Subject: Patrol robot for our substations

We run outdoor high-voltage substations and send people round them to read gauges and look for hot joints. We want a wheeled inspection robot that does these rounds by itself, about 200 a year. It is a mid-priced product: cost matters, but less than a round that gets finished.

It carries a zoom camera and a thermal imager, up to 0.5 kg each. They must look in every direction, straight up and straight down, and return to a view within 0.1 degree.

Our paths limit it to 1,000 mm long, 600 mm wide and 1,100 mm high, wherever the cameras point. It must turn round in an aisle 1.1 m wide and clear 70 mm objects lying between its wheels. We need 1 m/s on the level, 0.5 m/s on 15 degree slopes, and five hours on a charge. It must weigh under 100 kg, so that two people can lift it with straps.

It lives outside, in rain and dust (IP54) and up to 40 °C. People will step on any low ledge at its ends, so allow 800 N there.

It must charge itself at our existing docks, which serve 36 V batteries at 10 A. A dock has two sprung contacts on its front face, one above the other, 248 and 286 mm above the ground. Each pushes back with up to 30 N. Expect the robot to arrive up to 50 mm to one side and 5 degrees askew.

It needs an emergency stop, and must also stop when either end touches something. We must be able to push a dead robot out of the way by hand. Our own staff should be able to change the battery on site.

---

**What the yard asks of the wheels**

I size everything for the full 100 kg. On a 15° slope the wheels together need 981 N × sin 15° × 0.15 m = 38 N m with 300 mm tyres. If the two lower wheels do all the work, that is 19 N m each.

The 1.1 m aisle decides the steering. With a 354 mm wheelbase and 35° of lock, a car-type layout turns about a point 354 / tan 35° = 506 mm from its middle. Adding half the width gives a circle of more than 1.5 m. Four driven wheels that skid round turn the robot on the spot. Its bumper corners then sweep about 470 mm from the centre, a circle of about 940 mm.

Skidding costs torque. Part of each tyre's grip goes into sliding sideways, and the rest drives the turn. With 554 mm diagonally between wheels, dry concrete (friction 0.8) asks about 0.8 × 245 N × 354/554 × 0.15 m = 19 N m of each. A track wider than the wheelbase keeps this down.

**Fitting four drives between two walls**

Each wheel has a 0.64 N m servo motor at 3,000 rpm on a 40:1 reducer. At 88% efficiency that gives 22 N m rated, with a 45 N m peak, and 75 rpm or 1.18 m/s.

An in-line unit would be the simple choice, but its gear stages, motor, brake and encoder are 50 + 70 + 27 + 16 = 163 mm long. Only 180 mm lies between opposite reducer faces. Right-angle reducers let the motors stand upright, ending 14 mm below the deck.

The axle runs in two 6005 bearings 28 mm apart. With half the robot on one wheel, the outer bearing carries 490 N × 57/28 = 1,000 N. Bending in the 25 mm axle there is about 9 MPa. A sideways skid governs: 0.8 × 490 N at 150 mm radius brings the bearing to 3,100 N, of about 6,500 N static, and the 20 mm hub seat to 80 MPa. Fatigue at its keyway is still to be worked out. The axle is 420 stainless, hardened and ground for its seal and bearings. The wheel hubs are 6061, about 1.5 kg lighter in all than steel ones. At the 45 N m peak the key presses with 45 / 0.010 = 4,500 N on 2.5 × 14 = 35 mm² of the hub's keyway. That is 129 MPa, against a yield of about 240.

**A frame that drops into a sealed hull**

Two 8 mm side plates and three cross members carry the drives and most of the electronics, and keep the battery in place. They are wired in the open, then lowered into a welded 3 mm hull with 2 mm free on each side. Shims close that gap at each wheel. The alternative, mounting everything inside the hull, would mean reaching down between its walls for every lead.

The 17 kg battery stands between the axles, 100 mm above the ground. The hull's floor is at 95 mm, and its drain valves hang to 85 mm.

**Two towers instead of one**

The navigation scanner needs a free view forward, and the cameras need one all round. Stacking the head on the scanner mast would put its top at 848 + 365 = 1,213 mm, over the limit. So the mast stands in front and the head behind, on its own pedestal. The visors sweep 267 mm about the pan axis and pass about 60 mm behind the mast's rear wall.

**Aiming two cameras**

The cameras sit in sealed pods on one hollow tilt shaft. Pan is endless, through a slip ring inside a hollow spindle. A cable loop would force the head to unwind during rounds. Tilt needs only 90° each way, so its leads pass through the shaft, and pins stop it at 92°.

Both axes use a stepper, a 2:1 belt and a 60:1 worm pair. The stepper's 0.22 N m × 120 × 0.39 gives 10 N m peak; I rate it at 6. Tilt needs 2.9 N m if the 6 kg of pods balance 50 mm off the axis. Pan needs 1.4 N m if the 11 kg head does so on a 15° slope. The 3.2° worm lead should hold position without a brake.

The pair's 0.04 mm backlash at 30 mm radius would be 0.08° of play, most of the 0.1° allowed, so a spring presses the worm home. At 6 N m the teeth push apart with 200 N × tan 20° = 73 N. The 62 N spring, with its 72/46 lever, presses with 97 N. An absolute encoder reads each wheel directly.

The camera's wiper presses with 1.4 N and needs about 0.05 N m of its servo's 0.3.

**Reaching the dock without leading the bumper**

Fixed contacts would have to stand in front of the touch-sensitive edge and would meet every obstacle first. An 80 mm slide keeps them 57 mm behind it, and puts them 22 mm ahead for charging. The contact springs ask 60 N of the actuator's rated 100 N. The copper strips reach 75 mm each side of the middle and stand 2.5 mm proud, with 19 mm of flat block beyond their ends. A flat dock face therefore meets copper first up to about 7° askew.

**Making 200 a year**

Nothing here repays a large mould. Hull, covers and mast are laser-cut 5052 sheet, folded with bend radii of one thickness and welded. The bumpers are welded from flat pieces and a rolled strip. Axles, wheel hubs and bearing housings are turned, and the head's floor and cheeks are milled from 6061. The rims are sand-cast A356, with spoke openings that widen toward the face so that the pattern draws; the tyre's well, the back edge and the hub's seat are turned, and the holes drilled. The pod tubes are a 6063 extrusion, because one section gives walls, screw ports and hub pads together.

**Bought units, leads and stopping**

Motors, scanner, cameras, radio, battery, drivers and safety relay are bought. Mast and head each connect through a sealed 41-way plug in the deck, with a service loop. Leads stay inside or under the bumper plates.

A stop button sits on each side of the mast, 615 mm above the ground, since the mast would hide a single one from the other side. The antenna stands on the mast's top, out of their way. The buttons and both safety edges act through one safety relay, which cuts the contactor, the drivers' torque, the head's drives and the current that holds the brakes open. Each brake holds 0.5 × 40 = 20 N m at its wheel, 80 in all against 38 on the slope. A hold-to-run button frees the brakes for pushing. With a flat battery, outside 24 V can be plugged in at the mast.

**Putting it together and opening it again**

The frame goes into the hull, then shims, bearing cartridges and wheels. The deck follows with covers and head, then the mast. Both end doorways stay open until the plugs under the deck are home. The bumpers, battery and lid come last.

For a battery change, four knobs free the lid and six screws free the strap and pack, which lifts out by two webbing handles. The fan filters then come out without a tool.

**Check against the brief**

The model below still lacks the changes named here; those for mass, lifting, stepping and stopping hold up its release.

- Length: met, 892 of 1,000 mm. Width: met, 534 of 600 mm with the head at its widest. Height: met, 1,052 of 1,100 mm at the antenna's tip; the pods reach 962 mm at their highest.
- Turning in 1.1 m: met for room, about 940 mm; the torque is to be tested on dry concrete. It takes about 19 of the rated 22 N m at each wheel, but the longer wheelbase asked for below needs more: at 440 mm, 0.8 × 245 N × 440/612 × 0.15 m = 21 N m. A wheel that carries more than its share draws on peak torque.
- Clearance of 70 mm: met, 85 mm.
- Speed: met, 1.18 m/s against 1.
- 15° slope: met for torque, 19 of 22 N m, and for 0.5 m/s, as that torque is there up to 1.18 m/s. Stability is to be tested; I estimate tipping at 26° lengthwise.
- Mass: not met with any margin, and to be weighed. The budget is 88 kg, but adding up the pieces gives 98.3 kg, and 98.6 kg with two cameras of the full 0.5 kg, before leads and paint. The longer wheelbase and taller touch faces asked for below add weight, so more must come off, first from the 8 mm frame plates and the rims.
- Lifting: not met, and to be tested once the handles are stronger. Each handle is rated at 250 N, 1,000 N in all, with nothing spare for a jerk. The bows take straps, not hands. Each handle and its fixing must take half the robot, 490 N, plus an allowance for jerks.
- Five hours: to be tested. 1,800 Wh allows 360 W on average, of which electronics, brakes and lamp take about 135 W.
- Cameras of 0.5 kg each: met for torque if the pods balance within 50 mm of the tilt axis, which takes 2.9 of 6 N m.
- Views up, down and all round: met for travel, with endless pan and 90° of tilt each way. The view isn't clear everywhere: the mast and its antenna hide part of it forward, and straight down the cameras see mostly the robot itself. The robot can turn to clear the mast; is a slanting view of the ground enough for your rounds?
- Return within 0.1°: to be tested.
- 800 N on the bumpers: not met, as the robot tips. Their strength is to be tested; I estimate 60 MPa and 1.1 mm of sag at a corner. A foot at the tip upends the robot: 800 N × 269 mm = 215 N m beats 981 N × 177 mm = 174 N m. The wheelbase must grow well past 400 mm, which takes turning above 20 N m, and hull and bumpers must be reshaped to make room for the wheels.
- IP54: to be tested.
- 40 °C: to be tested. Fans moving 50 m³/h hold 150 W of heat to a 9 K rise, without counting sun.
- Docking: met on force, and on geometry if your 50 mm is measured at the robot's front; to be tried on a real dock. Measured at its middle, 5° adds 468 mm × sin 5° = 41 mm, and 91 mm misses copper that ends at 75; strips and block must then be wider. Which is it? The pack takes 10 A at 44 V, plus on the upper strip, and its diodes hide it from the dock. Can your docks charge that?
- Stopping: met only in part, and to be tested. There is a button on each side of the mast, but the edges feel only what stands about 142 to 166 mm high; ultrasonic sensors and the scanner must find the rest. Each end needs a touch-sensitive face from 85 mm up to the covers, clear of the slide. From 1.18 m/s the brakes need at least 130 mm, and the edge is 18 mm thick: the scanner and, in reverse, the ultrasonic sensors must slow the robot to well below 0.4 m/s before a touch, as the length limit leaves no room for an edge 130 mm deep.
- Pushing when dead: to be tested. The gear motors turn with the wheels, someone must hold the release button, and a flat robot needs a 24 V source.
- Battery change: met, with the cameras level and turned to the rear, out of the pack's way. The robot parks them so. The worm drives can't be pushed round by hand, and a robot that goes flat with a pod over the lid would need a charge, or its head opened, first. So each worm shaft has a socket for a 4 mm key, behind a rubber plug in the head, and one turn moves its axis 6°. The key goes in from the top to level the pods, then from the side, under the thermal imager's pod, to turn the head. It needs a T-handle and a length of 200 mm, and must come with the robot; it isn't in the model yet. The change means lifting 17 kg about 310 mm.
- Rounds by itself: not shown. The navigation software must be written and tried on your paths.
- Price: not costed.

design.py (build123d, millimetres) builds the pieces and their assembly, and ends with product, the parts list, where each made piece names the folder of its shop programs. Its other words: bodies: what moves as one, the first standing still; joins: how the copies of a body hold; joints: a tree, each at 0 in the pose drawn; stops: copies that meet at the end of a range; couples: gears, screws, belts and cables; rolls: how it runs on the floor; cables: drawn only; order: each copy with the way it comes from, and how far; show: about six seconds of the product at work; along: threaded on before the wire is fixed; yearly: how many are made in a year; spec: the ratings, loads, sizes and flows of such a product; drives: what moves each axis; tools: tool points with their payload. Part 1 of 6:

FILE: design.py
"""Substation inspection robot: four driven wheels, a scanner mast and a pan-tilt head with two camera pods."""
import functools
import math

from build123d import *


# ---- Pose
PAN, TILT = -8, 22
WHEEL_TURN = (26, 63, 26, 63)

# ---- Stock
THIN, SHEET, DECK_T, PLATE = 2, 3, 4, 8  # 5052 sheet; the inside bend radius is one thickness
CLEAR = {2: 2.4, 3: 3.4, 4: 4.5, 5: 5.5, 6: 6.6, 8: 9}  # clearance holes
PITCH = {2: 0.4, 3: 0.5, 4: 0.7, 5: 0.8, 6: 1, 8: 1.25, 12: 1}  # ISO coarse; M12 is fine
SUNK = 2.24  # ISO 10642 head, in diameters
ROOMY = 5.4  # an M4 hole in welded work
LEAD_IN, RING_RAMP = 0.5, (0.6, 30)  # the chamfer of a seat; the width and angle of the ramp that an O-ring rides up
EDGE_BREAK = 0.3  # taken off the cut edges that a hand meets, in the program or the tumbler
CLINCH = {4: (5.4, 7.9), 5: (6.4, 8.7)}  # a self-clinching nut's hole and body
SQUEEZED = 2 / 3  # what is left of a foam strip's thickness
SEAL_T, SEALS = 1, {4: (4.2, 9), 6: (6.7, 11), 8: (8.7, 14)}  # bonded sealing washers, inside and outside
CABLE_HOLE, BUNG_OVERSIZE = 36, 1.3

# ---- Hull; its pieces are drawn about its middle, at floor level
MID_X = -33
HULL_L, HULL_W, HULL_CUT = 315, 170, 51  # half length, half width, cut corner
HULL_Z0, HULL_Z1, HULL_NOSE = 95, 362, 120  # underside, top, and the underside at both ends
INSIDE_W = HULL_W - SHEET
END_OPENING, PANEL_W, PANEL_Z0 = 90, 116, 122  # half widths
PANEL_HOLES = [(s * 101, z) for s in (-1, 1) for z in (182, 215, 340)]
SOCKET_Z, SOCKET_D = 298, 30
SHIM, SHIM_TAIL, HULL_BORES = 2, (20, 190), (64, 8)  # the frame goes in with this gap at each side, filled by a shim of 1.5 to 2.5 at each wheel
FRAME_OUT = INSIDE_W - SHIM
FRAME_W, FRAME_L, FRAME_Z0, SIDE_Z0 = FRAME_OUT - PLATE, 259, HULL_Z0 + SHEET, 102  # the side plates stand clear of the floor's weld
DRAIN_X, DRAIN_D = 225, 12
CROSS_X = (-218, -117, 73)  # cross members
CROSS_SCREW_Z, TAB_Z, TAB_H = (222, 346), 285, 30
DECK_Z = HULL_Z1 + DECK_T
DECK_FOAM, DOOR_FOAM, LID_FOAM, HEAD_FOAM = (8, 3), (7, 4.5), (8, 6), (4, 3)  # sealing strips, wide and thick
WALL_Z1 = HULL_Z1 - SQUEEZED * DECK_FOAM[1]  # the deck lies on the frame; the walls end in its strip
DOOR_W, DOOR_EDGE, DOOR_Z0, DOOR_SILL, DOOR_HEAD = 82, 112, 125, 146, 20  # the frame behind each end opening
# Six deck screws lie under the lid and four under the covers' arches, so the deck lifts off with mast and head on it
SIDE_DECK_HOLES = [(x, s * (FRAME_W + PLATE / 2)) for x in (-96, 0, 96) for s in (-1, 1)]
END_DECK_X, END_DECK_Y = HULL_L - SHEET - PLATE / 2, 70
DECK_HOLES = SIDE_DECK_HOLES + [(a * END_DECK_X, b * END_DECK_Y) for a in (-1, 1) for b in (-1, 1)]

# ---- Wheels and their drives; "out" sizes are distances from the robot's middle plane
WHEELBASE, TYRE_R, TYRE_W, TREAD_PITCHES = 354, 150, 66, 60
AXLE_X = (-WHEELBASE / 2, WHEELBASE / 2)
RIM_R, RIM_FACE, RIM_BACK, RIM_LIP = 114, 18, -40, 5
BEAD_R, BEAD_SEAT, WELL_R = 108, 10, 101  # with one side in the well, a bead passes the flange
SPOKES, BOLT_CIRCLE, HUB_PILOT, WEB_Z = 5, 80, 40, 2
VALVE_Z, VALVE_HOLE, BARREL_R, VALVE_SEAL = -16, 8.3, 97, (8, 14, 2)  # an angled valve that looks out between two pairs of spokes
WHEEL_OUT, HUB_OUT, HOUSING_OUT, AXLE_OUT, COUPLING_OUT, REDUCER_OUT = 224, 204, 144, 121, 98, 90
SPIGOT_D, FLANGE_D, FLANGE_CIRCLE, REDUCER_CIRCLE, REDUCER_PILOT = 62, 94, 80, 52, 40
ADAPTER_PILOT, ADAPTER_L = 66, FRAME_W - REDUCER_OUT  # the adapter centres in the side plate, and the housing in the adapter alone
COUPLING_BORE, COUPLING_L, HUB_BORE, HUB_L, HUB_FLANGE = 16, 45, 20, 26, 11
HUB_WINDOW, HUB_WINDOW_CIRCLE = 20, 66  # lightening holes between the wheel bolts
AXLE_BEARINGS_OUT, AXLE_SEAL_OUT, AXLE_D = (150, 178), 191, 25.01  # k5 for 6005
FLANGE_GASKET, FLANGE_LAND, FLANGE_STEP = 1, 69, 0.8  # the gasket lies in a step outside the land
DRIVER_UP, DRIVER_PITCH = 125, 132
STAGES_L, MOTOR_BODY, BRAKE_BODY, ENCODER_BODY = 50, (60, 70), (56, 27), (48, 16)  # across and long
WHEEL_RATIO, WHEEL_MOTOR_NM, WHEEL_MOTOR_RPM = 40, 0.64, 3000

# ---- Bumpers
BUMPER_TIP, BUMPER_R, BUMPER_W, BUMPER_Z0, BUMPER_Z1, EDGE_T = 446, 650, 250, 143, 165, 18
FRONT_REACH, REAR_REACH = (BUMPER_TIP + s * MID_X - HULL_L - SHEET for s in (1, -1))
BUMPER_HOLES, BUMPER_FOOT, RIB_SHORT = [(s * 101, 137) for s in (-1, 1)], 29, 33  # each foot carries two ribs and is bolted to the door frame
EDGE_SCREW_TURNS, EDGE_CAP = (-19, -5, 5, 19), 1  # degrees of the arc
BEAM_X, BEAM_W, BEAM_END, BEAM_LAP = (PLATE, PLATE + REAR_REACH - FRONT_REACH), 224, 12, 11  # a cross beam under each plate carries its corners, half-lapped into the ribs
EDGE_SOCKET, EDGE_NOTCH, EDGE_HOLE = (74, 154), 15, (30, 11)  # the edge's lead leaves the rail by a hole that its plug passes, and plugs into the panel
EDGE_PLUG, EDGE_THREAD, EDGE_SOCKET_L = (10, 20), (8, 1, 5), (14, 7)  # M8 to IEC 61076-2-104; the feed-through's length outside and inside

# ---- Charging slide
CHARGE_Z, CHARGE_BLOCK, CHARGE_STROKE = 267, (200, 76, 35), 80
STRIP, STRIP_PROUD, STRIP_SCREW_X = (150, 16, 6), 2.5, 67  # they meet the dock's sprung contacts up to 7 degrees askew
ROD_D, ROD_L, ROD_M, ROD_THREAD, ROD_AT = 16, 118, 12, 18, [(-34, -19), (34, 19)]
GUIDE, GUIDE_HOLES, ACTUATOR_PITCH = (110, 106, 30), [(a * 44, b * 45) for a in (-1, 1) for b in (-1, 1)], 56
ROD_GASKET = (96, 68)  # it lies in the guide's face, and wipes the three rods
STUD_X, LUG, LUG_POCKET = 56, (8, 0.8, 12, 4.2), (36, 13, 12)  # each strip's terminal stud; its ring lug: wide, thick, reach and barrel; the pocket from there to the rod
STRIP_SOCKET_X, STRIP_SOCKET_SCREWS = 37, (-12, 6)  # on the guide's back, each opposite its rod
GUARD, GUARD_Y, GUARD_HOLES = (106, 88, 14), 35, [(s * 26, 47) for s in (-1, 1)]  # a roof that keeps all other leads off the rods: wide, long and its flange

# ---- Covers, drawn about the hull's middle and reaching toward +x
COVER_L, COVER_W, COVER_CUT, COVER_START, COVER_Z = 349, 198, 66, 117, 447
COVER_RISE = COVER_Z - DECK_Z  # all slopes are 45 degrees
ARCH_W, ARCH_Z0, ARCH_Z1, SONAR_Y, SONAR_Z, SONAR_BACK = 42, 394, 415, (-70, 0, 70), 404, 64
HANDLE_X, HANDLE_Z, HANDLE_PITCH = 187, 380, 80
HANDLE_RAIL_L, HANDLE_RAIL_T, HANDLE_RAIL_Y, HANDLE_RAIL_PITCH = 52, 12, 183, 36  # takes a handle's load into the deck
COVER_SCREW_Y, COVER_SCREW_Z = (-68, 0, 68), 378
PILLAR_D, PILLAR_H = 20, COVER_RISE - THIN
FRONT_PILLARS = [(x, s * 84) for x in (133, 245) for s in (-1, 1)]
REAR_PILLARS = [(x, s * y) for x, y in ((133, 66), (246, 70)) for s in (-1, 1)]  # a socket passes the wheel encoders to the rear two bolts
BAFFLE_X, BAFFLE_HOLES = 147, [[(161, s * y) for s in (-1, 1)] for y in (120, 55)]  # front, rear
SONAR_RAIL_HOLES, COVER_RAIL_HOLES = [(271, s * 36) for s in (-1, 1)], [(327, s * 36) for s in (-1, 1)]
LID_L, LID_W, LID_Z, LID_SLOPE, LID_SKIRT, KNOB_X, KNOB_Z = 110, 162, 413, 50, 64, 73, 383
LID_RAIL_L, LID_RAIL_HOLES = 90, [(s * 45, 180) for s in (-1, 1)]
IMU_AT, IMU_PITCH = (-225, 55), 48

# ---- Battery and electronics
BATTERY, BATTERY_PAD, BATTERY_NICHE = (176, 220, 245), (160, 40, 2), (42, 76, 32)  # the plug lies in the niche
BATTERY_X, BATTERY_Z = (CROSS_X[1] + CROSS_X[2]) / 2, FRAME_Z0 + BATTERY_PAD[2]
BATTERY_TOP = BATTERY_Z + BATTERY[2]
PACK_FUSE, PACK_FUSE_Y = (36, 11, 18), 31  # in the pack's plus, ahead of its plug
CLIP_Y, CLIP_Z, LEAD_CLIP = 60, (327, 341), (6, 10, 1.2, 11)  # P-clips hold the pack's leads high above the slide: bore, wide, thick, and from the lead to the screw
BAY = CROSS_X[2] - CROSS_X[1] - PLATE
HATCH, COAMING_LEDGE = (BAY + 2, BATTERY[1] + 40), 1.5
BAY_RAIL = 16  # four square bars keep the pack in place sideways, and off the cables
BAY_RAIL_Y, BAY_RAIL_Z = (BATTERY[1] + BAY_RAIL) / 2 + 1, (125, BATTERY_TOP - BAY_RAIL / 2)
STRAP_W, STRAP_Y, STRAP_HOLES, GRIP_X = 40, 61, [(a * 11, b * BAY_RAIL_Y) for a in (-1, 1) for b in (-1, 1)], 36
POWER_BOARD, POWER_BOARD_Z, BOARD_T = (136, 110), 163, 1.6
POWER_BOARD_HOLES = [(a * 60, b * 47) for a in (-1, 0, 1) for b in (-1, 1)]
POWER_SOCKETS = {"mast": (-29, 47), "safety inputs": (30, 47), "safety outputs": (34, 37), "supply": (-59, 28), "head": (-59, 6), "far fan": (-61, -13), "actuator": (-28, -46),
                 "controller": (61, 22), "coil": (61, -4), "drivers": (61, -26), "near fan": (20, -47),
                 "front far brake": (-19, 37), "rear far brake": (-9, 37), "rear near brake": (1, 37), "front near brake": (11, 37)}  # only like loads take the same plug
SWITCHGEAR_Y, SWITCHGEAR_Z, SWITCHGEAR_PITCH = 105, 160, 80
MOUNT_HOLES = [(s * SWITCHGEAR_Y, z) for s in (-1, 1) for z in (SWITCHGEAR_Z - SWITCHGEAR_PITCH / 2, 346)]
MOUNT_H, TRAY_X = 15, CROSS_X[2] + PLATE / 2 + 15
RELAY_Z, RELAY_PITCH, MODULE_Y, MODULE_Z, MODULE_PITCH = 160, 128, (-70, 0, 70), 262, 84
COMPUTER_Z, COMPUTER_PITCH, COMPUTER_PLATE_H = 208, 146, 80  # it lies behind the rear panel, and comes out through its doorway
COMPUTER_PLATE_HOLES = [(a * (FRAME_W + PLATE / 2), b * 28) for a in (-1, 1) for b in (-1, 1)]
MODULE_BOX = (68, 56, 30)
BOXES = {"Servo driver": (120, 58, 28), "Contactor": (60, 44, 46), "Main fuse": (60, 56, 34), "Computer": (130, 110, 45), "Motion controller": MODULE_BOX, "Network switch": MODULE_BOX, "Converter": MODULE_BOX,
         "Safety relay": (112, 100, 23), "Inertial unit": (34, 34, 22), "Actuator": (40, 40, 140), "Mast junction": (26, 62, 20), "Pedestal junction": (26, 62, 20), "Strip socket": (32, 18, 16)}
BULKHEAD_X, BULKHEAD_M, BULKHEAD_H, TRUNK_PLUG = 212, 30, 14, (30, 28)  # mast and head each plug into the deck, from above and from below
HAND_HOLE_X, HAND_HOLE = 198, (100, 116, 20)  # under the mast's foot and the pedestal: long, wide and corner radius
VENT_X, VENT_Y, VENT, VENT_BORE, VENT_PITCH = 204, 122, (68, 68, 38), 56, 56  # two outlets under the front cover; they have flaps, and no mat to clean
FAN_X, FAN_Y, FAN = 170, 114, (68, 72, 43)  # two fans at the rear cover's open end; with the lid off, their filters pull forward and lift out
FILTER, FILTER_Z, FILTER_SPIGOT = (68, 34, 6), 26, (62, 28, 3)  # wide, high and thick; the sill under it keeps the deck's water out
PLUG_D, PLUG_H = 9, 6

# ---- Mast, drawn about the middle of its section, on top of its foot
MAST_X, MAST_Z, MAST_H, MAST_STEP = -229, COVER_Z + PLATE, 393, 210
MAST_L, MAST_W, MAST_CUT, MAST_GAP = 53, 73, 16, 15  # half sizes; the gap lies between the two channels
MAST_FACE, MAST_CABLE_X = -1, -16  # the scanner's wall
MAST_REAR_HOLES, MAST_FRONT_HOLES = [(24, z) for z in (26, 194, 362)], [(-24, z) for z in (26, 139)]
MAST_BASE_HOLES = [(a * 26, b * 50) for a in (-1, 1) for b in (-1, 1)]
LAMP_Z, RADIO_Z, RADIO_HOLE_Z, STOP_Z, MICROPHONE_Z = 141, 44, (95, 185), 160, 80
RADIO_EAR_Y, BUTTON_Z, JUNCTION_X, JUNCTION_PITCH = 43, (118, 48), 30, 40  # the buttons reset the stop and release the brakes
RESCUE_Z, RESCUE_TAIL = 23, 15  # an inlet for outside 24 V, which frees the brakes of a dead robot
RADIO_CABLE_Z, SCANNER_CABLE_Z, SOCKET_HOLE = sum(RADIO_HOLE_Z) / 2, (MAST_STEP + MAST_H - SHEET) / 2, 26
ANTENNA_AT = (30, -40)  # on the mast's top, clear of the stop buttons
SCANNER_BACK, SCANNER_Z, SCANNER_H, BRACKET_Z, BRACKET_H, BRACKET_SCREW_X, BRACKET_SCREW_Y = -9, 213, 174, (242, 361), 52, -17, 45

# ---- Pedestal, drawn about the pan axis, on top of the rear cover
PAN_X, PEDESTAL_L, PEDESTAL_W, PEDESTAL_H = 152, 77, 86, 150
WING_W, WING_Z0, WING_Z1, PEDESTAL_SONAR_Y = 149, 60, 115, (-121, -68, 68, 121)
WING_Z = (WING_Z0 + WING_Z1) / 2
CORE_X0, CORE_X1 = -PEDESTAL_L + THIN + DECK_T, PEDESTAL_L - SHEET
PEDESTAL_HOLES = [(s * y, z) for s in (-1, 1) for y, z in ((79, PLATE + 9), (79, PEDESTAL_H - 9), (142, WING_Z))]
HEAD_JUNCTION_X, HEAD_PLUG_Y = -54, 18  # it lies just behind the pedestal's panel
HEAD_PLUG, HEAD_PLUG_THREAD = (18.5, 40), (16, 0.75, 7)  # M16 to IEC 61076-2-106; it passes the bores of spindle, base and bush

# ---- Head, drawn about the pan axis; it looks toward -y
BASE_Z, BASE_W, BASE_FLANGE, BASE_H, BASE_LIP = COVER_Z + PEDESTAL_H, 94, 104, 51, 6
BASE_HOLES = [(a * 28, b * 45) for a in (-1, 1) for b in (-1, 1)]
BASE_COVER, BASE_COVER_Z, BASE_COVER_HOLES = (70, 34), 28.5, [(a * 29, b * 11) for a in (-1, 1) for b in (-1, 1)]
COLLAR, SKIRT = (74, 79, 8), (84, 15, 21)  # the base's collar: inside, outside, high; the hub's skirt over it: inside, lower edge, roof
DOWEL, BASE_DOWEL_Y, BASE_DOWEL_IN, CHEEK_DOWEL = (4, 16), 38, 10, (31, 680)
DOWEL_SLOT_L, CHEEK_DOWEL_DEPTH = 6, DOWEL[1] / 2 + 0.5  # a reamed hole locates each cheek, and a slot in line with it clocks it
BASE_BORE, BUSH_BORE = 24, 20
SPINDLE_Z, SPINDLE_CIRCLE, PAN_HUB_Z, PAN_HUB_CIRCLE, PAN_BEARING_Z = 627, 54, 637, 76, (649, 671)
SPINDLE_FLANGE, SPINDLE_THREAD = 70, (35, 1.5, 56.5, 63)  # M35 x 1.5, and its ends
HEAD_W, HEAD_Z0, HEAD_FLOOR, FLOOR_L, CHEEK_T = 80, 672, 10, 94, 12
BARREL_Y, BARREL_Z, HEAD_R, BARREL_WRAP, SHELL_FLAT, SHELL_LIP = 46, 783, 78, 135, 3, 16
HEAD_TOP, FLOOR_Z, CHEEK_X = BARREL_Z + HEAD_R, HEAD_Z0 + THIN + HEAD_FLOOR, HEAD_W - CHEEK_T
WAIST_Y = BARREL_Y + (HEAD_R - SHELL_FLAT + THIN) * math.sin(math.radians(BARREL_WRAP)) - THIN
TILT_Z, CHEEK_SCREW_Y, SHELL_SCREW_Y = 770, (-62, 0, 62), (20, 85)
SHELL_GAP = 2  # between the shells, for the ridge seal
HEAD_BOARD, HEAD_BOARD_Y = (124, 56), -64
HEAD_BOARD_HOLES = [(a * 57, b * 23) for a in (-1, 1) for b in (-1, 1)]
HEAD_SOCKETS = {"tilt encoder": (-57, 0), "pan motor": (-42, 22), "pan encoder": (-22, 22), "tilt motor": (-2, 22), "slip ring": (29, 22),
                "camera": (10, -23), "imager": (38, -23), "camera aux": (57, 8), "imager aux": (57, -8)}

# ---- Worm unit, the same for pan and tilt: z is the wheel's axis, the worm lies along x
MODULE, TEETH, WORM_D, WORM_L, WHEEL_FACE, WHEEL_HUB, BACKLASH = 1, 60, 18, 30, 10, 12, 0.04  # a stock pair; the mesh spring closes the backlash
WHEEL_BORE, WHEEL_FLAT, WORM_SEAT = 30, (14, 8), 21.98  # the flat's height and width; N7 for F608
WORM_BORE, WORM_HUB, WORM_PIN = 10, (15, 8), (3, 14)
HAND_KEY, KEY_HOLE = (4, 6), 8  # the socket in a worm shaft's end, across and deep; the plugged hole that leads to it
LEAD_ANGLE = math.degrees(math.asin(MODULE / WORM_D))
LEAD = math.pi * MODULE / math.cos(math.radians(LEAD_ANGLE))
WHEEL_PITCH_R = TEETH * LEAD / (2 * math.pi)
WORM_Y, WORM_Z, POST_IN, POST_OUT, PULLEY_X = WHEEL_PITCH_R + WORM_D / 2, 23, 22, 30, 33
WHEEL_Z = WORM_Z - WHEEL_FACE / 2 - WHEEL_HUB
BELT_PITCH, BELT_TEETH, BIG_PULLEY, SMALL_PULLEY, BELT_C = 2, 79, 40, 20, 48.58  # GT2
MOTOR_SHIFT, NEMA, NEMA_PITCH, NEMA_L = 8, 42, 31, 48  # NEMA 17
MOTOR_Y, MOTOR_Z = WORM_Y + MOTOR_SHIFT, WORM_Z + math.sqrt(BELT_C**2 - MOTOR_SHIFT**2)
# The bracket swings on the first of three shoulder screws, which lies on the pitch line. A spring of 62 N presses the worm into mesh with 97 N, against 73 N at the rated 6 N m.
# From 8 N m on a stop screw inside the spring takes the rest; it is locked MESH_GAP off the stud at the wheel's tightest spot.
UNIT_HOLES, SHOULDER, SWING_HOLE, UNIT_FOOT = [(-46, 32), (-40, 62), (40, 62)], (5, 8), 6.2, (52, 7.95)
MESH_SPRING, SPRING_D, SPRING_L, SPRING_AT = {"wire": 1.2, "active_coils": 7, "free_length": 22}, 8.5, 14, (26, MOTOR_Y + NEMA / 2, 7)
SPRING_SEAT, SPRING_POCKET, SPRING_SEAT_PITCH = (28, 12, 14), 6, 19
MESH_GAP, STUD_HEAD, MESH_STOP_L = 0.05, 3, 20
WORM_SHIM = (8, 14, 0.5)  # chosen from 0.3 to 0.7 so that the end play is gone; the nut then clamps the inner ring on it, and loads no ball
LOW_KEY, LOW_KEY_DEPTH, LOW_KEYWAY = (6, 16, 4), 2.5, 1.6  # DIN 6885-3, for hollow shafts: wide, long and high; its depth in the shaft and in the hub
ENCODER_RING, READER_X, READER_PITCH, SLIP_RING_CIRCLE = (42, 52, 3), -35, 24, 37
STOP_PIN, STOP_PIN_X, STOP_PIN_R, STOP_PIN_IN, TILT_STOP = (5, 20), 62, 25, 9, 92  # the controller halts two degrees before the pins meet

# ---- Pods: x across, y up, z forward from the tilt axis; the origin lies on the window's axis
POD_X, POD_UP, POD_R, POD_SIDE, POD_BOTTOM, POD_FLAT, POD_WALL, POD_PAD = 149, 14, 62, 34, 66, 35, 3, 6
POD_BACK, POD_FRONT, VISOR, FACE_Z, FACE_T, CAP_T, GASKET_T, GASKET_GAP = -124, 158, 16, 128, 10, 12, 1.5, 1.3
FACE_GAP, FACE_CORD, FACE_GROOVE = 0.25, 2, (1.6, 2.7, 3)  # the cord's room from the tube's wall, the groove's width and its place
CORD_RAMP = (0.6, 20)  # the cord's lead-ins on the face and in the tube, to ISO 3601-2: width and angle
PORTS = [(s * x, y) for s in (-1, 1) for x, y in ((46, 25), (41, -44))]
WINDOW_D, WINDOW_T, APERTURE = 76, 3, 70
POD_HUB_D, POD_HUB_HOLES = 36, [(a * 24, b * 8) for a in (-1, 1) for b in (-1, 1)]
TILT_SHAFT_L, TILT_BORE, HUB_SCREW_X, TILT_SLOT_X, POD_FLAT_CUT = 114, 14, 109, 42, (11.5, 6)
TILT_COLLAR, WHEEL_CLIP, POD_KEY_X, HUB_LIP = (34, 4), (28.6, 1.5), 90, (20, 2)  # the wheel lies between a collar and a DIN 471 clip; each hub's lip meets the shaft's end
POD_LEADS, HEATER, DESICCANT = [(2.5, 0, 4), (-3, 0, 3)], (58, 69, 0.5), (44, 30, 8)  # the leads' x, y and d in the shaft
SHELF_Y, SHELF_HOLES, CAMERA_HOLE_Z = -30, [(s * 16, -48) for s in (-1, 1)], (54, 102)
CAMERAS = {"Zoom camera": (88, 46, 12), "Thermal imager": (66, 40, 20)}  # length; the lens, across and long
LENS_Z = FACE_Z + 2
WIPER_AT, WIPER_PARK, WIPER_GAP, WIPER_SWEEP = (-44, -17), 76, 3, 90
WIPER_NOSE, WIPER_EARS, WIPER_RING_Z = 10, (13, -17), -4  # two unequal ears clock the servo, one way only; its nose carries an O-ring
WIPER_HUB, WIPER_SHAFT, ARM_PITCH, BLADE = (14, 6), (4, 1.5), 9, (10, 66)  # across and high; across, and the height of its flat; the blade's ends
ARM_W, ARM_T, ARM_BEND, ARM_L, ARM_DIP, ARM_SET = 6, 0.4, 8, 34, 6, 4  # a leaf spring: bent 4 degrees further than it sits, it presses with 1.4 N
SPOT_Y, SPOT_HOLE_Z = 96, (-28, -42)
SPOT_D, SPOT_L, SPOT_BACK, SPOT_SEAMS = 50, 125, -15, (12, 111)  # a rear cap and a bezel close its tube
SPOT_LENS, SPOT_LENS_Z, SPOT_CUP, SPOT_CUP_CIRCLE = (36, 3), 120, (15, 6, 8), 18  # three LEDs, each in a reflector: its mouth, floor and depth


# ==== Ways of drawing that many pieces share
UP, DOWN = (0, 0, 1), (0, 0, -1)
ON_BASE = (Align.CENTER, Align.CENTER, Align.MIN)
HANGING = (Align.CENTER, Align.CENTER, Align.MAX)


def sin(degrees):
    return math.sin(math.radians(degrees))


def cos(degrees):
    return math.cos(math.radians(degrees))


def tan(degrees):
    return math.tan(math.radians(degrees))


def facing(point, way, x=None):
    """A place on a face, whose z points out of it."""
    return Plane(origin=point, x_dir=x, z_dir=way).location


def ring_of(count, diameter, z, way=UP, start=0):
    return [Rot(0, 0, start + k * 360 / count) * facing((diameter / 2, 0, z), way) for k in range(count)]


def both_sides(half):
    """An outline that is symmetric about x, from its points at +y."""
    return [*half, *[(x, -y) for x, y in half[::-1]]]


def broken(profile):
    """(diameter, z) points of a turned profile, in which a third number is a chamfer."""
    points = []
    for k, (d, z, *edge) in enumerate(profile):
        if not edge:
            points.append((d, z))
            continue
        for other in (profile[k - 1], profile[(k + 1) % len(profile)]):
            run = math.hypot((other[0] - d) / 2, other[1] - z)
            points.append((d + (other[0] - d) * edge[0] / run, z + (other[1] - z) * edge[0] / run))
    return points


def section(profile):
    """The half section of a turned piece, to revolve about z."""
    with BuildSketch(Plane.XZ) as half:
        Polygon(*[(d / 2, z) for d, z in broken(profile)], align=None)
    return half.sketch


def sleeve(inner, outer, length):
    return [(outer, 0), (outer, length), (inner, length), (inner, 0)]


def drill(places, d, depth):
    with Locations(*places):
        Cylinder(d / 2, depth, align=HANGING, mode=Mode.SUBTRACT)


def cut_at(places, profile):
    tool = Solid.revolve(section(profile).face(), 360, Axis.Z)
    add([at * tool for at in places], mode=Mode.SUBTRACT)


def tap(places, m, depth):
    """Blind threads, over three more pitches of tapping drill and its point."""
    core, deep = m - PITCH[m], depth + 3 * PITCH[m]
    cut_at(places, [(0, 0.5), (m, 0.5), (m, -depth), (core, -depth), (core, -deep), (0, -deep - 0.3 * core)])


def countersink(places, m, depth):
    cut_at(places, [(0, 0), (SUNK * m, 0), (CLEAR[m], (CLEAR[m] - SUNK * m) / 2), (CLEAR[m], -depth), (0, -depth)])


def seat(places, d, depth, ramp=(LEAD_IN, 45)):
    """A bore with a lead-in."""
    cut_at(places, [(0, 0), (d + 2 * ramp[0], 0), (d, -ramp[0] / tan(ramp[1])), (d, -depth), (0, -depth)])


def ream(places, d, depth):
    """Blind dowel holes, over the drill's point."""
    cut_at(places, [(0, 0), (d, 0), (d, -depth), (0, -depth - 0.3 * d)])


def setback(angle, t):
    """From a sheet's outside corner to where its bend starts."""
    return 2 * t * tan(abs(angle) / 2)


def fold(flat, at, heading, width, angle, t, radius=None):
    """Bends the sheet that lies on the plane flat, at an edge whose middle and outward heading are given; a positive angle folds it up.
    Gives the plane of the next flat, with x leading away from the bend."""
    radius = radius or t
    edge = Plane(flat.location * Location((*at, 0), (0, 0, heading)))
    hinge = Axis(edge.from_local_coords((0, 0, t + radius if angle > 0 else -radius)), edge.y_dir * (-1 if angle > 0 else 1))
    end = Face(Wire.make_polygon([edge.from_local_coords((0, s * width / 2, z)) for s, z in ((-1, 0), (1, 0), (1, t), (-1, t))]))
    add(Solid.revolve(end, abs(angle), hinge))
    return Plane(Vertex(*edge.origin).rotate(hinge, abs(angle)).center(), edge.x_dir.rotate(hinge, abs(angle)), edge.z_dir.rotate(hinge, abs(angle)))


def flange(flat, length, width, t):
    """A plain rectangular flat after a bend."""
    with BuildSketch(flat) as leg:
        Rectangle(length, width, align=(Align.MIN, Align.CENTER))
    extrude(leg.sketch, amount=t)


# ==== The sockets of the bought units, each with its keyed plug pushed home
def on_box(name, **faces):
    """Places by their names: (x, y) on top, (y, z) on an end and (x, z) on a side."""
    x, y, z = BOXES[name]
    where = {"top": lambda a, b: Pos(a, b, z), "head": lambda a, b: facing((x / 2, a, b), (1, 0, 0), UP), "foot": lambda a, b: facing((-x / 2, a, b), (-1, 0, 0), UP),
             "left": lambda a, b: facing((a, y / 2, b), (0, 1, 0), UP), "right": lambda a, b: facing((a, -y / 2, b), (0, -1, 0), UP)}
    return {name: {socket: where[face](*at) for face, sockets in faces.items() for socket, at in sockets.items()}}


def camera_back(name):
    return LENS_Z - CAMERAS[name][0] - CAMERAS[name][2]


SOCKETS = {
    **on_box("Servo driver", top={"motor": (14, 0), "encoder": (54, 0), "controller": (-53, 0)},
             left={"left supply": (-30, 21), "left bus": (25, 21)}, right={"right supply": (-30, 21), "right bus": (25, 21)}),
    **on_box("Contactor", top={"in": (-6, 8), "out": (-20, 8)}, head={"coil": (10, 34)}),
    **on_box("Main fuse", top={"plus": (22, -20), "minus": (22, 20), "to contactor": (-6, 0), "from contactor": (-20, 0), "front near": (8, 0), "rear near": (22, 0)},
             head={"converter": (0, 22), "rear far": (16, 26), "front far": (-16, 26)}),
    **on_box("Computer", left={"radio": (-54, 28), "sensors": (-40, 28), "controller": (-14, 14), "sonars": (0, 28), "switch": (14, 14), "scanner": (54, 28)}),
    **on_box("Motion controller", head={"board": (22, 22), "bus": (10, 22), "computer": (-10, 22), "head": (-22, 22), "switch": (-22, 8)}),
    **on_box("Network switch", head={"supply": (14, 8), "camera": (10, 22), "imager": (-10, 22), "computer": (-22, 22)}),
    **on_box("Converter", head={"in": (-12, 22), "out": (-12, 8)}),
    **on_box("Safety relay", foot={"outputs": (40, 6.5), "inputs": (25, 16), "front edge": (10, 16)}, head={"rear edge": (25, 16)}),
    **on_box("Mast junction", top={"trunk": (-6.5, -24), "scanner supply": (-6.5, -8), "scanner data": (-6.5, 8), "buttons": (-6.5, 24), "lamp": (6.5, -24), "release": (6.5, -8), "radio": (6.5, 8), "microphone": (6.5, 24)}),
    **on_box("Pedestal junction", right={"sonars": (0, 12)}),
    "Bulkhead": {"sonars": facing((0, -22, BULKHEAD_H / 2), (0, -1, 0), UP)},
    **on_box("Inertial unit", top={"in": (8, 0), "out": (-8, 0)}),
    **on_box("Actuator", foot={"supply": (-11, 48)}),
    **on_box("Strip socket", top={"strip": (ROD_AT[1][0] - STRIP_SOCKET_X, 0)}, head={"pack": (0, 10)}),
    **{name: {socket: facing((0, -across / 2, z), (0, -1, 0), UP)} for name, socket, (across, _), z in
       (("Wheel motor", "driver", MOTOR_BODY, 54), ("Wheel brake", "board", BRAKE_BODY, 11), ("Wheel encoder", "driver", ENCODER_BODY, 8))},
    "Scanner back": {socket: facing((0, y, SCANNER_CABLE_Z - SCANNER_Z), (1, 0, 0), UP) for socket, y in (("data", 6), ("supply", -6))},
    "Radio": {socket: facing((0, y, RADIO_CABLE_Z - RADIO_Z), (-1, 0, 0), UP) for socket, y in (("data", 6), ("antenna", -6))},
    "Stepper": {"driver": facing((0, 0, -NEMA_L), DOWN)},
    **{name: {"board": facing((0, POD_LEADS[0][0] - POD_UP, camera_back(name)), DOWN)} for name in CAMERAS},
}


def plugs(name):
    with Locations(*SOCKETS[name].values()):
        with Locations((0, 0, -1)):
            Cylinder(PLUG_D / 2 + 1, 2.5, align=ON_BASE)
            Cylinder(PLUG_D / 2, PLUG_H + 1, align=ON_BASE)
        Box(PLUG_D / 2 + 0.8, 2, PLUG_H - 1.5, align=(Align.MIN, Align.CENTER, Align.MIN))  # the key


# ==== Standard parts
def make_screw(name):
    standard, size = name.split()
    d, length = map(float, size[1:].split("x"))
    key = {2: 1.5, 3: 2, 4: 2.5, 5: 3, 6: 4, 8: 5}[d]
    wide, high = {"ISO4762": ({2: 3.8, 3: 5.5, 4: 7, 5: 8.5, 6: 10, 8: 13}[d], d), "ISO7380": ({3: 5.7, 4: 7.6, 5: 9.5, 6: 10.5, 8: 14}.get(d), 0.55 * d), "ISO4017": (13, 5.3)}.get(standard, (d, 0))
    head = {"ISO4762": [(d, 0), (wide, 0), (wide, high, 0.1 * d)], "ISO7380": [(d, 0), (wide, 0), (wide, 0.15 * high), (0.85 * wide, 0.55 * high), (0.5 * wide, high)],
            "ISO10642": [(d, (d - SUNK * d) / 2), (SUNK * d, 0)]}.get(standard, [(d, 0)])
    with BuildPart() as screw:
        revolve(section([(0, -length), (d, -length, 0.1 * d), *head, (0, head[-1][1])]), Axis.Z)
        if standard == "ISO4017":
            with BuildSketch():
                RegularPolygon(wide / 2, 6, major_radius=False)
            extrude(amount=high)
        else:
            with BuildSketch(Plane.XY.offset(high)):
                RegularPolygon(key * (0.4 if standard == "ISO4026" else 0.5), 6, major_radius=False)
            extrude(amount=-0.4 * d, mode=Mode.SUBTRACT)
    return screw.part


def make_nut(d, across, high):
    with BuildPart() as nut:
        with BuildSketch():
            RegularPolygon(across / 2, 6, major_radius=False)
            Circle(d / 2, mode=Mode.SUBTRACT)
        extrude(amount=high)
    return nut.part


def make_lock_nut(d, across, flats, high):
    """A nut with a nylon insert."""
    with BuildPart() as nut:
        add(make_nut(d, across, flats))
        revolve(section([(d, flats), (across - 0.6, flats), (across - 0.6, high, 0.6), (d, high)]), Axis.Z)
    return nut.part


def make_clinch_nut(m):
    hole, body = CLINCH[m]
    with BuildPart() as nut:
        revolve(section([(m, -0.9), (hole, -0.9), (hole, 0), (body, 0), (body, 2), (m, 2)]), Axis.Z)
    return nut.part


def make_o_ring(bore, cord):
    with BuildPart() as ring:
        Torus((bore + cord) / 2, cord / 2)
    return ring.part


def make_ring(inner, outer, length):
    with BuildPart() as ring:
        revolve(section([(outer, 0), (outer, length), (inner, length, 0.3), (inner, 0, 0.3)]), Axis.Z)
    return ring.part


def make_outer_ring(inner, outer, width, collar=None):
    """A ball bearing's outer ring with its balls and shields; a collar makes it a flanged one."""
    race = (inner + outer) / 2 + (outer - inner) / 8
    top = [(outer, width - 1.5), (collar, width - 1.5), (collar, width)] if collar else [(outer, width, 0.3)]
    with BuildPart() as ring:
        revolve(section([(race, 0), (outer, 0, 0.3), *top, (race, width), (race, width - 0.3), (inner, width - 0.3), (inner, 0.3), (race, 0.3)]), Axis.Z)
    return ring.part


def make_shaft_clip(groove, t, back, lug, gap):
    """DIN 471."""
    with BuildPart() as clip:
        with BuildSketch():
            with Locations((0, 0.2 * back)):
                Circle(groove / 2 + 0.8 * back)
            Rectangle(gap + 1.8 * lug, groove / 2 + lug, align=(Align.CENTER, Align.MAX))
            Circle(groove / 2 + lug, mode=Mode.INTERSECT)
            Circle(groove / 2, mode=Mode.SUBTRACT)
            Rectangle(gap, groove, align=(Align.CENTER, Align.MAX), mode=Mode.SUBTRACT)
        extrude(amount=t)
    return clip.part


def make_bore_clip(groove, t, back, lug, gap):
    """DIN 472."""
    with BuildPart() as clip:
        with BuildSketch():
            Circle(groove / 2)
            with Locations((0, -0.2 * back)):
                Circle(groove / 2 - 0.8 * back, mode=Mode.SUBTRACT)
            with Locations((0, -groove / 2)):
                Rectangle(gap + 1.6 * lug, 2 * lug)
            Circle(groove / 2, mode=Mode.INTERSECT)
            Rectangle(gap, groove, align=(Align.CENTER, Align.MAX), mode=Mode.SUBTRACT)
        extrude(amount=t)
    return clip.part


def make_lip_seal(d, outer, w):
    """The air side lies on z = 0."""
    h = outer - d
    with BuildPart() as seal:
        revolve(section([(outer, 0, 0.3), (outer, w, 0.3), (d + 0.72 * h, w), (d + 0.72 * h, 0.28 * w), (d + 0.45 * h, 0.28 * w), (d + 0.45 * h, 0.95 * w), (d + 0.25 * h, 0.95 * w), (d, 0.72 * w), (d + 0.25 * h, 0.28 * w), (d + 0.25 * h, 0)]), Axis.Z)
    return seal.part


def make_key(width, length, high=None):
    """DIN 6885 A, square unless it is a low one; it lies along x on z = 0."""
    with BuildPart() as key:
        with BuildSketch():
            SlotOverall(length, width)
        extrude(amount=high or width)
    return key.part


def make_grommet(hole, bore, grip):
    with BuildPart() as grommet:
        lip = [(bore, grip / 2 + 1.5), (hole + 2, grip / 2 + 1.5, 0.5), (hole + 2, grip / 2), (hole, grip / 2)]
        revolve(section([*lip, *[(d, -z, *edge) for d, z, *edge in lip[::-1]]]), Axis.Z)
    return grommet.part


def make_standoff(m, across, length, stud):
    with BuildPart() as post:
        with BuildSketch():
            RegularPolygon(across / 2, 6, major_radius=False)
        extrude(amount=length)
        Cylinder(m / 2, stud, align=HANGING)
        drill([Pos(0, 0, length)], m, length - 2)
    return post.part


def make_disc(d, t):
    with BuildPart() as disc:
        Cylinder(d / 2, t, align=ON_BASE)
    return disc.part


def make_turned(profile):
    with BuildPart() as piece:
        revolve(section(profile), Axis.Z)
    return piece.part


def make_dowel(d, length):
    """ISO 2338, m6."""
    return make_turned([(0, 0), (d, 0, d / 10), (d, length, d / 10), (0, length)])


def make_sealing_washer(m):
    return make_turned(sleeve(*SEALS[m], SEAL_T))


def make_bung(bore, length, leads):
    """Rubber that fills a bore round its leads, each given as x, y and d."""
    with BuildPart() as bung:
        revolve(section([(0, -length), (bore + BUNG_OVERSIZE, -length, 0.8), (bore + BUNG_OVERSIZE, 0), (0, 0)]), Axis.Z)
        for x, y, d in leads:
            drill([(x, y)], d, length)
    return bung.part


def make_board(size, holes, d):
    with BuildPart() as board:
        with BuildSketch():
            RectangleRounded(*size, 2)
            with Locations(*holes):
                Circle(d / 2, mode=Mode.SUBTRACT)
        extrude(amount=BOARD_T)
    return board.part


def make_power_board():
    return make_board(POWER_BOARD, POWER_BOARD_HOLES, 4.3)


def make_head_board():
    return make_board(HEAD_BOARD, HEAD_BOARD_HOLES, 3.2)


# ==== Hull and frame
HULL = Pos(MID_X, 0, 0)
ENDS = [HULL * Rot(0, 0, 180), HULL]  # front, rear: what is drawn toward +x, at either end
DRIVES = [facing((x, 0, TYRE_R), (0, s, 0), (-s, 0, 0)) for x in AXLE_X for s in (-1, 1)]  # z runs out along the axle, y is up
NEAR_DRIVES = [HULL.inverse() * at for at in DRIVES[::2]]
HOUSING_SCREWS = ring_of(4, FLANGE_CIRCLE, HULL_W + PLATE, start=45)
ADAPTER_SCREWS = ring_of(2, FLANGE_CIRCLE, FRAME_OUT)
DRIVER = facing((0, DRIVER_UP, FRAME_W), DOWN, (0, 1, 0))
SOCKET = facing((HULL_CUT / 2 - HULL_L, HULL_CUT / 2 - HULL_W, SOCKET_Z), (-1, -1, 0), (0, 0, 1))
ISOLATOR = facing((HULL_CUT / 2 - HULL_L, HULL_W - HULL_CUT / 2, SOCKET_Z), (-1, 1, 0), (0, 0, 1))
NEAR_FRAME_SCREWS, FAR_FRAME_SCREWS = ([facing((x - MID_X, s * FRAME_OUT, z), (0, s, 0)) for x in CROSS_X for z in CROSS_SCREW_Z] for s in (-1, 1))
PANEL = facing((HULL_L + SHEET, 0, 0), (1, 0, 0), (0, 1, 0))  # an end panel's outer face: x across, y up


def ears(pitch, z=THIN):
    """The two screws of a bought box."""
    return [Pos(s * pitch / 2, 0, z) for s in (-1, 1)]


@functools.cache
def make_near_hull_side():
    back, low = setback(45, SHEET), HULL_NOSE + 2
    corner = HULL_CUT / cos(45) - 2 * back
    wall = Plane.XZ.offset(INSIDE_W)
    with BuildPart() as side:
        with BuildSketch(wall):
            with Locations((0, HULL_Z0)):
                Rectangle(HULL_L - HULL_CUT - back, WALL_Z1 - HULL_Z0, align=Align.MIN)
        extrude(amount=SHEET)
        cut_corner = fold(wall, (HULL_L - HULL_CUT - back, (HULL_Z0 + WALL_Z1) / 2), 0, WALL_Z1 - HULL_Z0, -45, SHEET)
        half, rise = (WALL_Z1 - HULL_Z0) / 2, low - HULL_Z0
        with BuildSketch(cut_corner):
            Polygon((0, -half), (corner, rise - half), (corner, half), (0, half), align=None)
        extrude(amount=SHEET)
        flange(fold(cut_corner, (corner, rise / 2), 0, WALL_Z1 - low, -45, SHEET), HULL_W - HULL_CUT - back - END_OPENING, WALL_Z1 - low, SHEET)
        drill([PANEL * Pos(y, z, -SHEET) for y, z in PANEL_HOLES if y < 0], CLEAR[5], SHEET)
        drill([PANEL * Pos(*BUMPER_HOLES[0], -SHEET)], CLEAR[8], SHEET)
        mirror(about=Plane.YZ)
        drill([at * Pos(0, 0, HULL_W) for at in NEAR_DRIVES], HULL_BORES[0], SHEET)
        drill([at * screw for at in NEAR_DRIVES for screw in HOUSING_SCREWS], HULL_BORES[1], PLATE + SHEET)
        drill([SOCKET], SOCKET_D + 0.4, SHEET)
    return side.part


def mirrored(piece):
    with BuildPart() as other:
        add(piece.mirror(Plane.XZ))
    return other.part


def make_far_hull_side():
    return mirrored(make_near_hull_side())


def make_hull_floor():
    slope = math.degrees(math.atan2(HULL_NOSE - HULL_Z0, HULL_CUT))
    flat_end, wide = HULL_L - HULL_CUT - setback(slope, SHEET), INSIDE_W - 3.5
    ramp = HULL_CUT / cos(slope) - setback(slope, SHEET) - setback(90 - slope, SHEET)
    with BuildPart() as floor:
        with BuildSketch(Plane.XY.offset(HULL_Z0)):
            Polygon(*both_sides([(0, INSIDE_W), (flat_end - 3.5, INSIDE_W), (flat_end, wide)]), align=None)
        extrude(amount=SHEET)
        nose = fold(Plane.XY.offset(HULL_Z0), (flat_end, 0), 0, 2 * wide, slope, SHEET)
        with BuildSketch(nose):
            Polygon(*both_sides([(0, wide), (ramp, wide - ramp * cos(slope))]), align=None)
        extrude(amount=SHEET)
        flange(fold(nose, (ramp, 0), 0, 2 * END_OPENING - 1, 90 - slope, SHEET), 13, 2 * END_OPENING - 1, SHEET)
        drill([Pos(DRAIN_X, 0, FRAME_Z0)], DRAIN_D, SHEET)
        mirror(about=Plane.YZ)
    return floor.part


def make_drain_valve():
    return make_turned([(8, 1), (DRAIN_D + 2, 1, 0.6), (DRAIN_D + 2, 0), (DRAIN_D, 0), (DRAIN_D, -SHEET), (DRAIN_D + 4, -SHEET), (DRAIN_D + 4, -5), (DRAIN_D, -5), (3, -13), (1, -13), (8, -5)])


def make_frame_shim():
    with BuildPart() as shim:
        with BuildSketch():
            Circle(FLANGE_D / 2 + 1)
            RectangleRounded(*SHIM_TAIL, 4, align=(Align.CENTER, Align.MIN))  # to hold it by
            Circle(ADAPTER_PILOT / 2, mode=Mode.SUBTRACT)
        extrude(amount=SHIM)
        drill(ring_of(4, FLANGE_CIRCLE, SHIM, start=45), HULL_BORES[1], SHIM)
    return shim.part


def make_end_panel(charger):
    with BuildPart() as panel:
        with BuildSketch():
            with Locations((0, PANEL_Z0)):
                RectangleRounded(2 * PANEL_W, WALL_Z1 - PANEL_Z0, 2, align=(Align.CENTER, Align.MIN))
        extrude(amount=-SHEET)
        drill(PANEL_HOLES, CLEAR[5], SHEET)
        drill(BUMPER_HOLES, CLEAR[8], SHEET)
        drill([EDGE_SOCKET], EDGE_THREAD[0] + 0.2, SHEET)
        if charger:
            drill([(x, CHARGE_Z + y) for x, y in [*ROD_AT, (0, 0)]], ROD_D + 2, SHEET)
            drill([(x, CHARGE_Z + y) for x, y in GUIDE_HOLES], CLEAR[5], SHEET)
    return panel.part


def doorway(outer, inner, z):
    """A closed frame, from the half width, foot and top of its outside and its inside."""
    with BuildSketch(Plane.XY.offset(z)) as frame:
        for (half, low, high), mode in ((outer, Mode.ADD), (inner, Mode.SUBTRACT)):
            with Locations((0, (low + high) / 2)):
                RectangleRounded(2 * half, high - low, 4, mode=mode)
    return frame.sketch


def make_door_frame():
    with BuildPart() as frame:
        extrude(doorway((DOOR_EDGE, DOOR_Z0, HULL_Z1), (DOOR_W, DOOR_SILL, HULL_Z1 - DOOR_HEAD), -2 * SHEET), amount=-PLATE)
        drill([Pos(y, z, -2 * SHEET) for y, z in BUMPER_HOLES], 8, PLATE)
        drill([Pos(y, z, -2 * SHEET) for y, z in PANEL_HOLES], 5, PLATE)
        tap([facing((s * END_DECK_Y, HULL_Z1, -2 * SHEET - PLATE / 2), (0, 1, 0)) for s in (-1, 1)], 4, 10)
    return frame.part

def make_door_seal():
    wide, thick = DOOR_FOAM
    with BuildPart() as seal:
        extrude(doorway((DOOR_W + 0.5 + wide, DOOR_SILL - 0.5 - wide, WALL_Z1 - 2), (DOOR_W + 0.5, DOOR_SILL - 0.5, WALL_Z1 - 2 - wide), -2 * SHEET), amount=thick)
    return seal.part


def make_front_panel():
    return make_end_panel(True)


def make_rear_panel():
    return make_end_panel(False)


@functools.cache
def make_near_side_plate():
    with BuildPart() as plate:
        with BuildSketch(Plane.XZ.offset(FRAME_W)):
            with Locations((0, SIDE_Z0)):
                RectangleRounded(2 * FRAME_L, HULL_Z1 - SIDE_Z0, 4, align=(Align.CENTER, Align.MIN))
            for x0, x1 in ((-244, -202), (-67, 89), (123, 158)):
                with Locations(((x0 + x1) / 2, 226)):
                    RectangleRounded(x1 - x0, 216, 12, mode=Mode.SUBTRACT)
            with Locations(*[(x - MID_X, TYRE_R + DRIVER_UP) for x in AXLE_X]):
                RectangleRounded(30, 100, 12, mode=Mode.SUBTRACT)
            with Locations(*[(x - MID_X, TAB_Z) for x in CROSS_X]):
                Rectangle(PLATE + 0.4, TAB_H + 0.4, mode=Mode.SUBTRACT)
        extrude(amount=PLATE)
        seat([at * facing((0, 0, FRAME_W), DOWN) for at in NEAR_DRIVES], ADAPTER_PILOT, PLATE)
        drill([at * screw for at in NEAR_DRIVES for screw in HOUSING_SCREWS], CLEAR[6], 3 * PLATE)
        countersink([at * screw for at in NEAR_DRIVES for screw in ADAPTER_SCREWS], 5, PLATE)
        countersink(NEAR_FRAME_SCREWS, 4, PLATE)
        drill([at * DRIVER * ear for at in NEAR_DRIVES for ear in ears(DRIVER_PITCH, 0)], 4, PLATE)
        tap([Pos(x, y, HULL_Z1) for x, y in SIDE_DECK_HOLES if y < 0], 4, 10)
        tap([facing((FRAME_L, y, COMPUTER_Z + z), (1, 0, 0)) for y, z in COMPUTER_PLATE_HOLES if y < 0], 4, 10.5)
    return plate.part


def make_far_side_plate():
    return mirrored(make_near_side_plate())


def make_cross_member():
    half = [(140, FRAME_Z0), (140, 205), (FRAME_W, 205), (FRAME_W, TAB_Z - TAB_H / 2), (FRAME_OUT - 1, TAB_Z - TAB_H / 2), (FRAME_OUT - 1, TAB_Z + TAB_H / 2), (FRAME_W, TAB_Z + TAB_H / 2), (FRAME_W, HULL_Z1)]
    threads = {*MOUNT_HOLES, *[(y, POWER_BOARD_Z + z) for y, z in POWER_BOARD_HOLES], *[(s * SWITCHGEAR_Y, SWITCHGEAR_Z + SWITCHGEAR_PITCH / 2) for s in (-1, 1)],
               *[(s * CLIP_Y, z + way * LEAD_CLIP[3]) for s in (-1, 1) for way, z in zip((-1, 1), CLIP_Z)]}
    with BuildPart() as member:
        with BuildSketch(Plane.YZ.offset(-PLATE / 2)):
            Polygon(*half, *[(-y, z) for y, z in half[::-1]], align=None)
            with Locations((0, 290)):
                RectangleRounded(96, 120, 10, mode=Mode.SUBTRACT)
            with Locations(*[(s * BAY_RAIL_Y, z) for s in (-1, 1) for z in BAY_RAIL_Z]):
                Circle(CLEAR[5] / 2, mode=Mode.SUBTRACT)
            with Locations((-108, 274), (108, 274)):
                RectangleRounded(72, 96, 10, mode=Mode.SUBTRACT)
            with Locations((0, 163)):
                RectangleRounded(170, 72, 10, mode=Mode.SUBTRACT)
            with Locations(*sorted(threads)):
                Circle(2, mode=Mode.SUBTRACT)
        extrude(amount=PLATE)
        tap([facing((0, s * FRAME_W, z), (0, s, 0)) for s in (-1, 1) for z in CROSS_SCREW_Z], 4, 10)
    return member.part


def under_deck(end, holes):
    return [end * facing((x, y, HULL_Z1), DOWN) for x, y in holes]


FRONT_POSTS, REAR_POSTS = ([end * Pos(x, y, DECK_Z) for x, y in spots] for end, spots in zip(ENDS, (FRONT_PILLARS, REAR_PILLARS)))
PILLAR_SCREWS, PEDESTAL_BOLTS = under_deck(ENDS[0], FRONT_PILLARS), under_deck(ENDS[1], REAR_PILLARS)
RAIL_SCREWS = [at for end in ENDS for at in under_deck(end, LID_RAIL_HOLES)] + under_deck(HULL, COVER_RAIL_HOLES)
FOOT_SCREWS = [end * Pos(x, y, DECK_Z + THIN) for end, holes in zip(ENDS, BAFFLE_HOLES) for x, y in SONAR_RAIL_HOLES + holes]
HANDLE_RAILS = [end * Pos(HANDLE_X, 0) * Rot(0, 0, turn) for end in ENDS for turn in (180, 0)]
HANDLE_RAIL_SCREWS = [facing((s * HANDLE_RAIL_PITCH / 2, HANDLE_RAIL_Y, HULL_Z1), DOWN) for s in (-1, 1)]
BULKHEADS = [end * Pos(BULKHEAD_X, 0, DECK_Z) for end in ENDS]
OUTLETS, FANS = ([end * Pos(x, s * y, DECK_Z) for s in (-1, 1)] for end, x, y in zip(ENDS, (VENT_X, FAN_X), (VENT_Y, FAN_Y)))
FAN_MOUTH = facing((-FAN[0] / 2, 0, FILTER_Z), (-1, 0, 0), (0, -1, 0))
VENT_SCREWS = [facing((a * VENT_PITCH / 2, b * VENT_PITCH / 2, 0), DOWN) for a in (-1, 1) for b in (-1, 1)]
IMU = Pos(*IMU_AT, DECK_Z) * Rot(0, 0, 90)


def octagon(length, width, cut):
    return both_sides([(-length, width - cut), (cut - length, width), (length - cut, width), (length, width - cut)])


def make_deck():
    length, width, cut = COVER_L - 8, COVER_W - 8, COVER_CUT - 4
    local = lambda places: [HULL.inverse() * at for at in places]
    with BuildPart() as deck:
        with BuildSketch(Plane.XY.offset(HULL_Z1)):
            Polygon(*octagon(length, width, cut), align=None)
            with Locations((BATTERY_X - MID_X, 0)):
                RectangleRounded(*HATCH, 6, mode=Mode.SUBTRACT)
            with GridLocations(2 * BULKHEAD_X, 1, 2, 1):
                Circle(BULKHEAD_M / 2 + 0.2, mode=Mode.SUBTRACT)
            with Locations(*[(x, s * y) for x, y in ((-VENT_X, VENT_Y), (FAN_X, FAN_Y)) for s in (-1, 1)]):
                Circle(VENT_BORE / 2, mode=Mode.SUBTRACT)
                with GridLocations(VENT_PITCH, VENT_PITCH, 2, 2):
                    Circle(CLEAR[3] / 2, mode=Mode.SUBTRACT)
            with Locations(*DECK_HOLES):
                Circle(ROOMY / 2, mode=Mode.SUBTRACT)
        extrude(amount=DECK_T)
        drill(local([at * screw for at in HANDLE_RAILS for screw in HANDLE_RAIL_SCREWS]), ROOMY, DECK_T)
        drill(local(PILLAR_SCREWS + PEDESTAL_BOLTS), CLEAR[8], DECK_T)
        countersink(local(RAIL_SCREWS), 4, DECK_T)
        drill(local(FOOT_SCREWS + [IMU * ear for ear in ears(IMU_PITCH)]), 4, THIN + DECK_T)
    return deck.part


def make_deck_seal():
    wide, thick = DECK_FOAM
    with BuildPart() as seal:
        with BuildSketch(Plane.XY.offset(HULL_Z1)):
            for out, mode in ((wide - SHEET, Mode.ADD), (-SHEET, Mode.SUBTRACT)):
                Polygon(*octagon(HULL_L + out, HULL_W + out, HULL_CUT + out * (2 - math.sqrt(2))), align=None, mode=mode)
        extrude(amount=-thick)
    return seal.part


COAMING_L, COAMING_W = (size / 2 + COAMING_LEDGE for size in HATCH)  # half sizes, inside


def make_coaming():  # half of the wall that keeps rain on the deck out of the hatch
    high = LID_Z - THIN - SQUEEZED * LID_FOAM[1] - DECK_Z
    web = Plane((COAMING_L, 0, DECK_Z + high / 2), (0, 1, 0), (1, 0, 0))
    with BuildPart() as coaming:
        with BuildSketch(web):
            Rectangle(2 * (COAMING_W - THIN), high)
        extrude(amount=THIN)
        for s in (-1, 1):
            flange(fold(web, (s * (COAMING_W - THIN), 0), 90 - 90 * s, high, -90, THIN), COAMING_L - THIN, high, THIN)
    return coaming.part
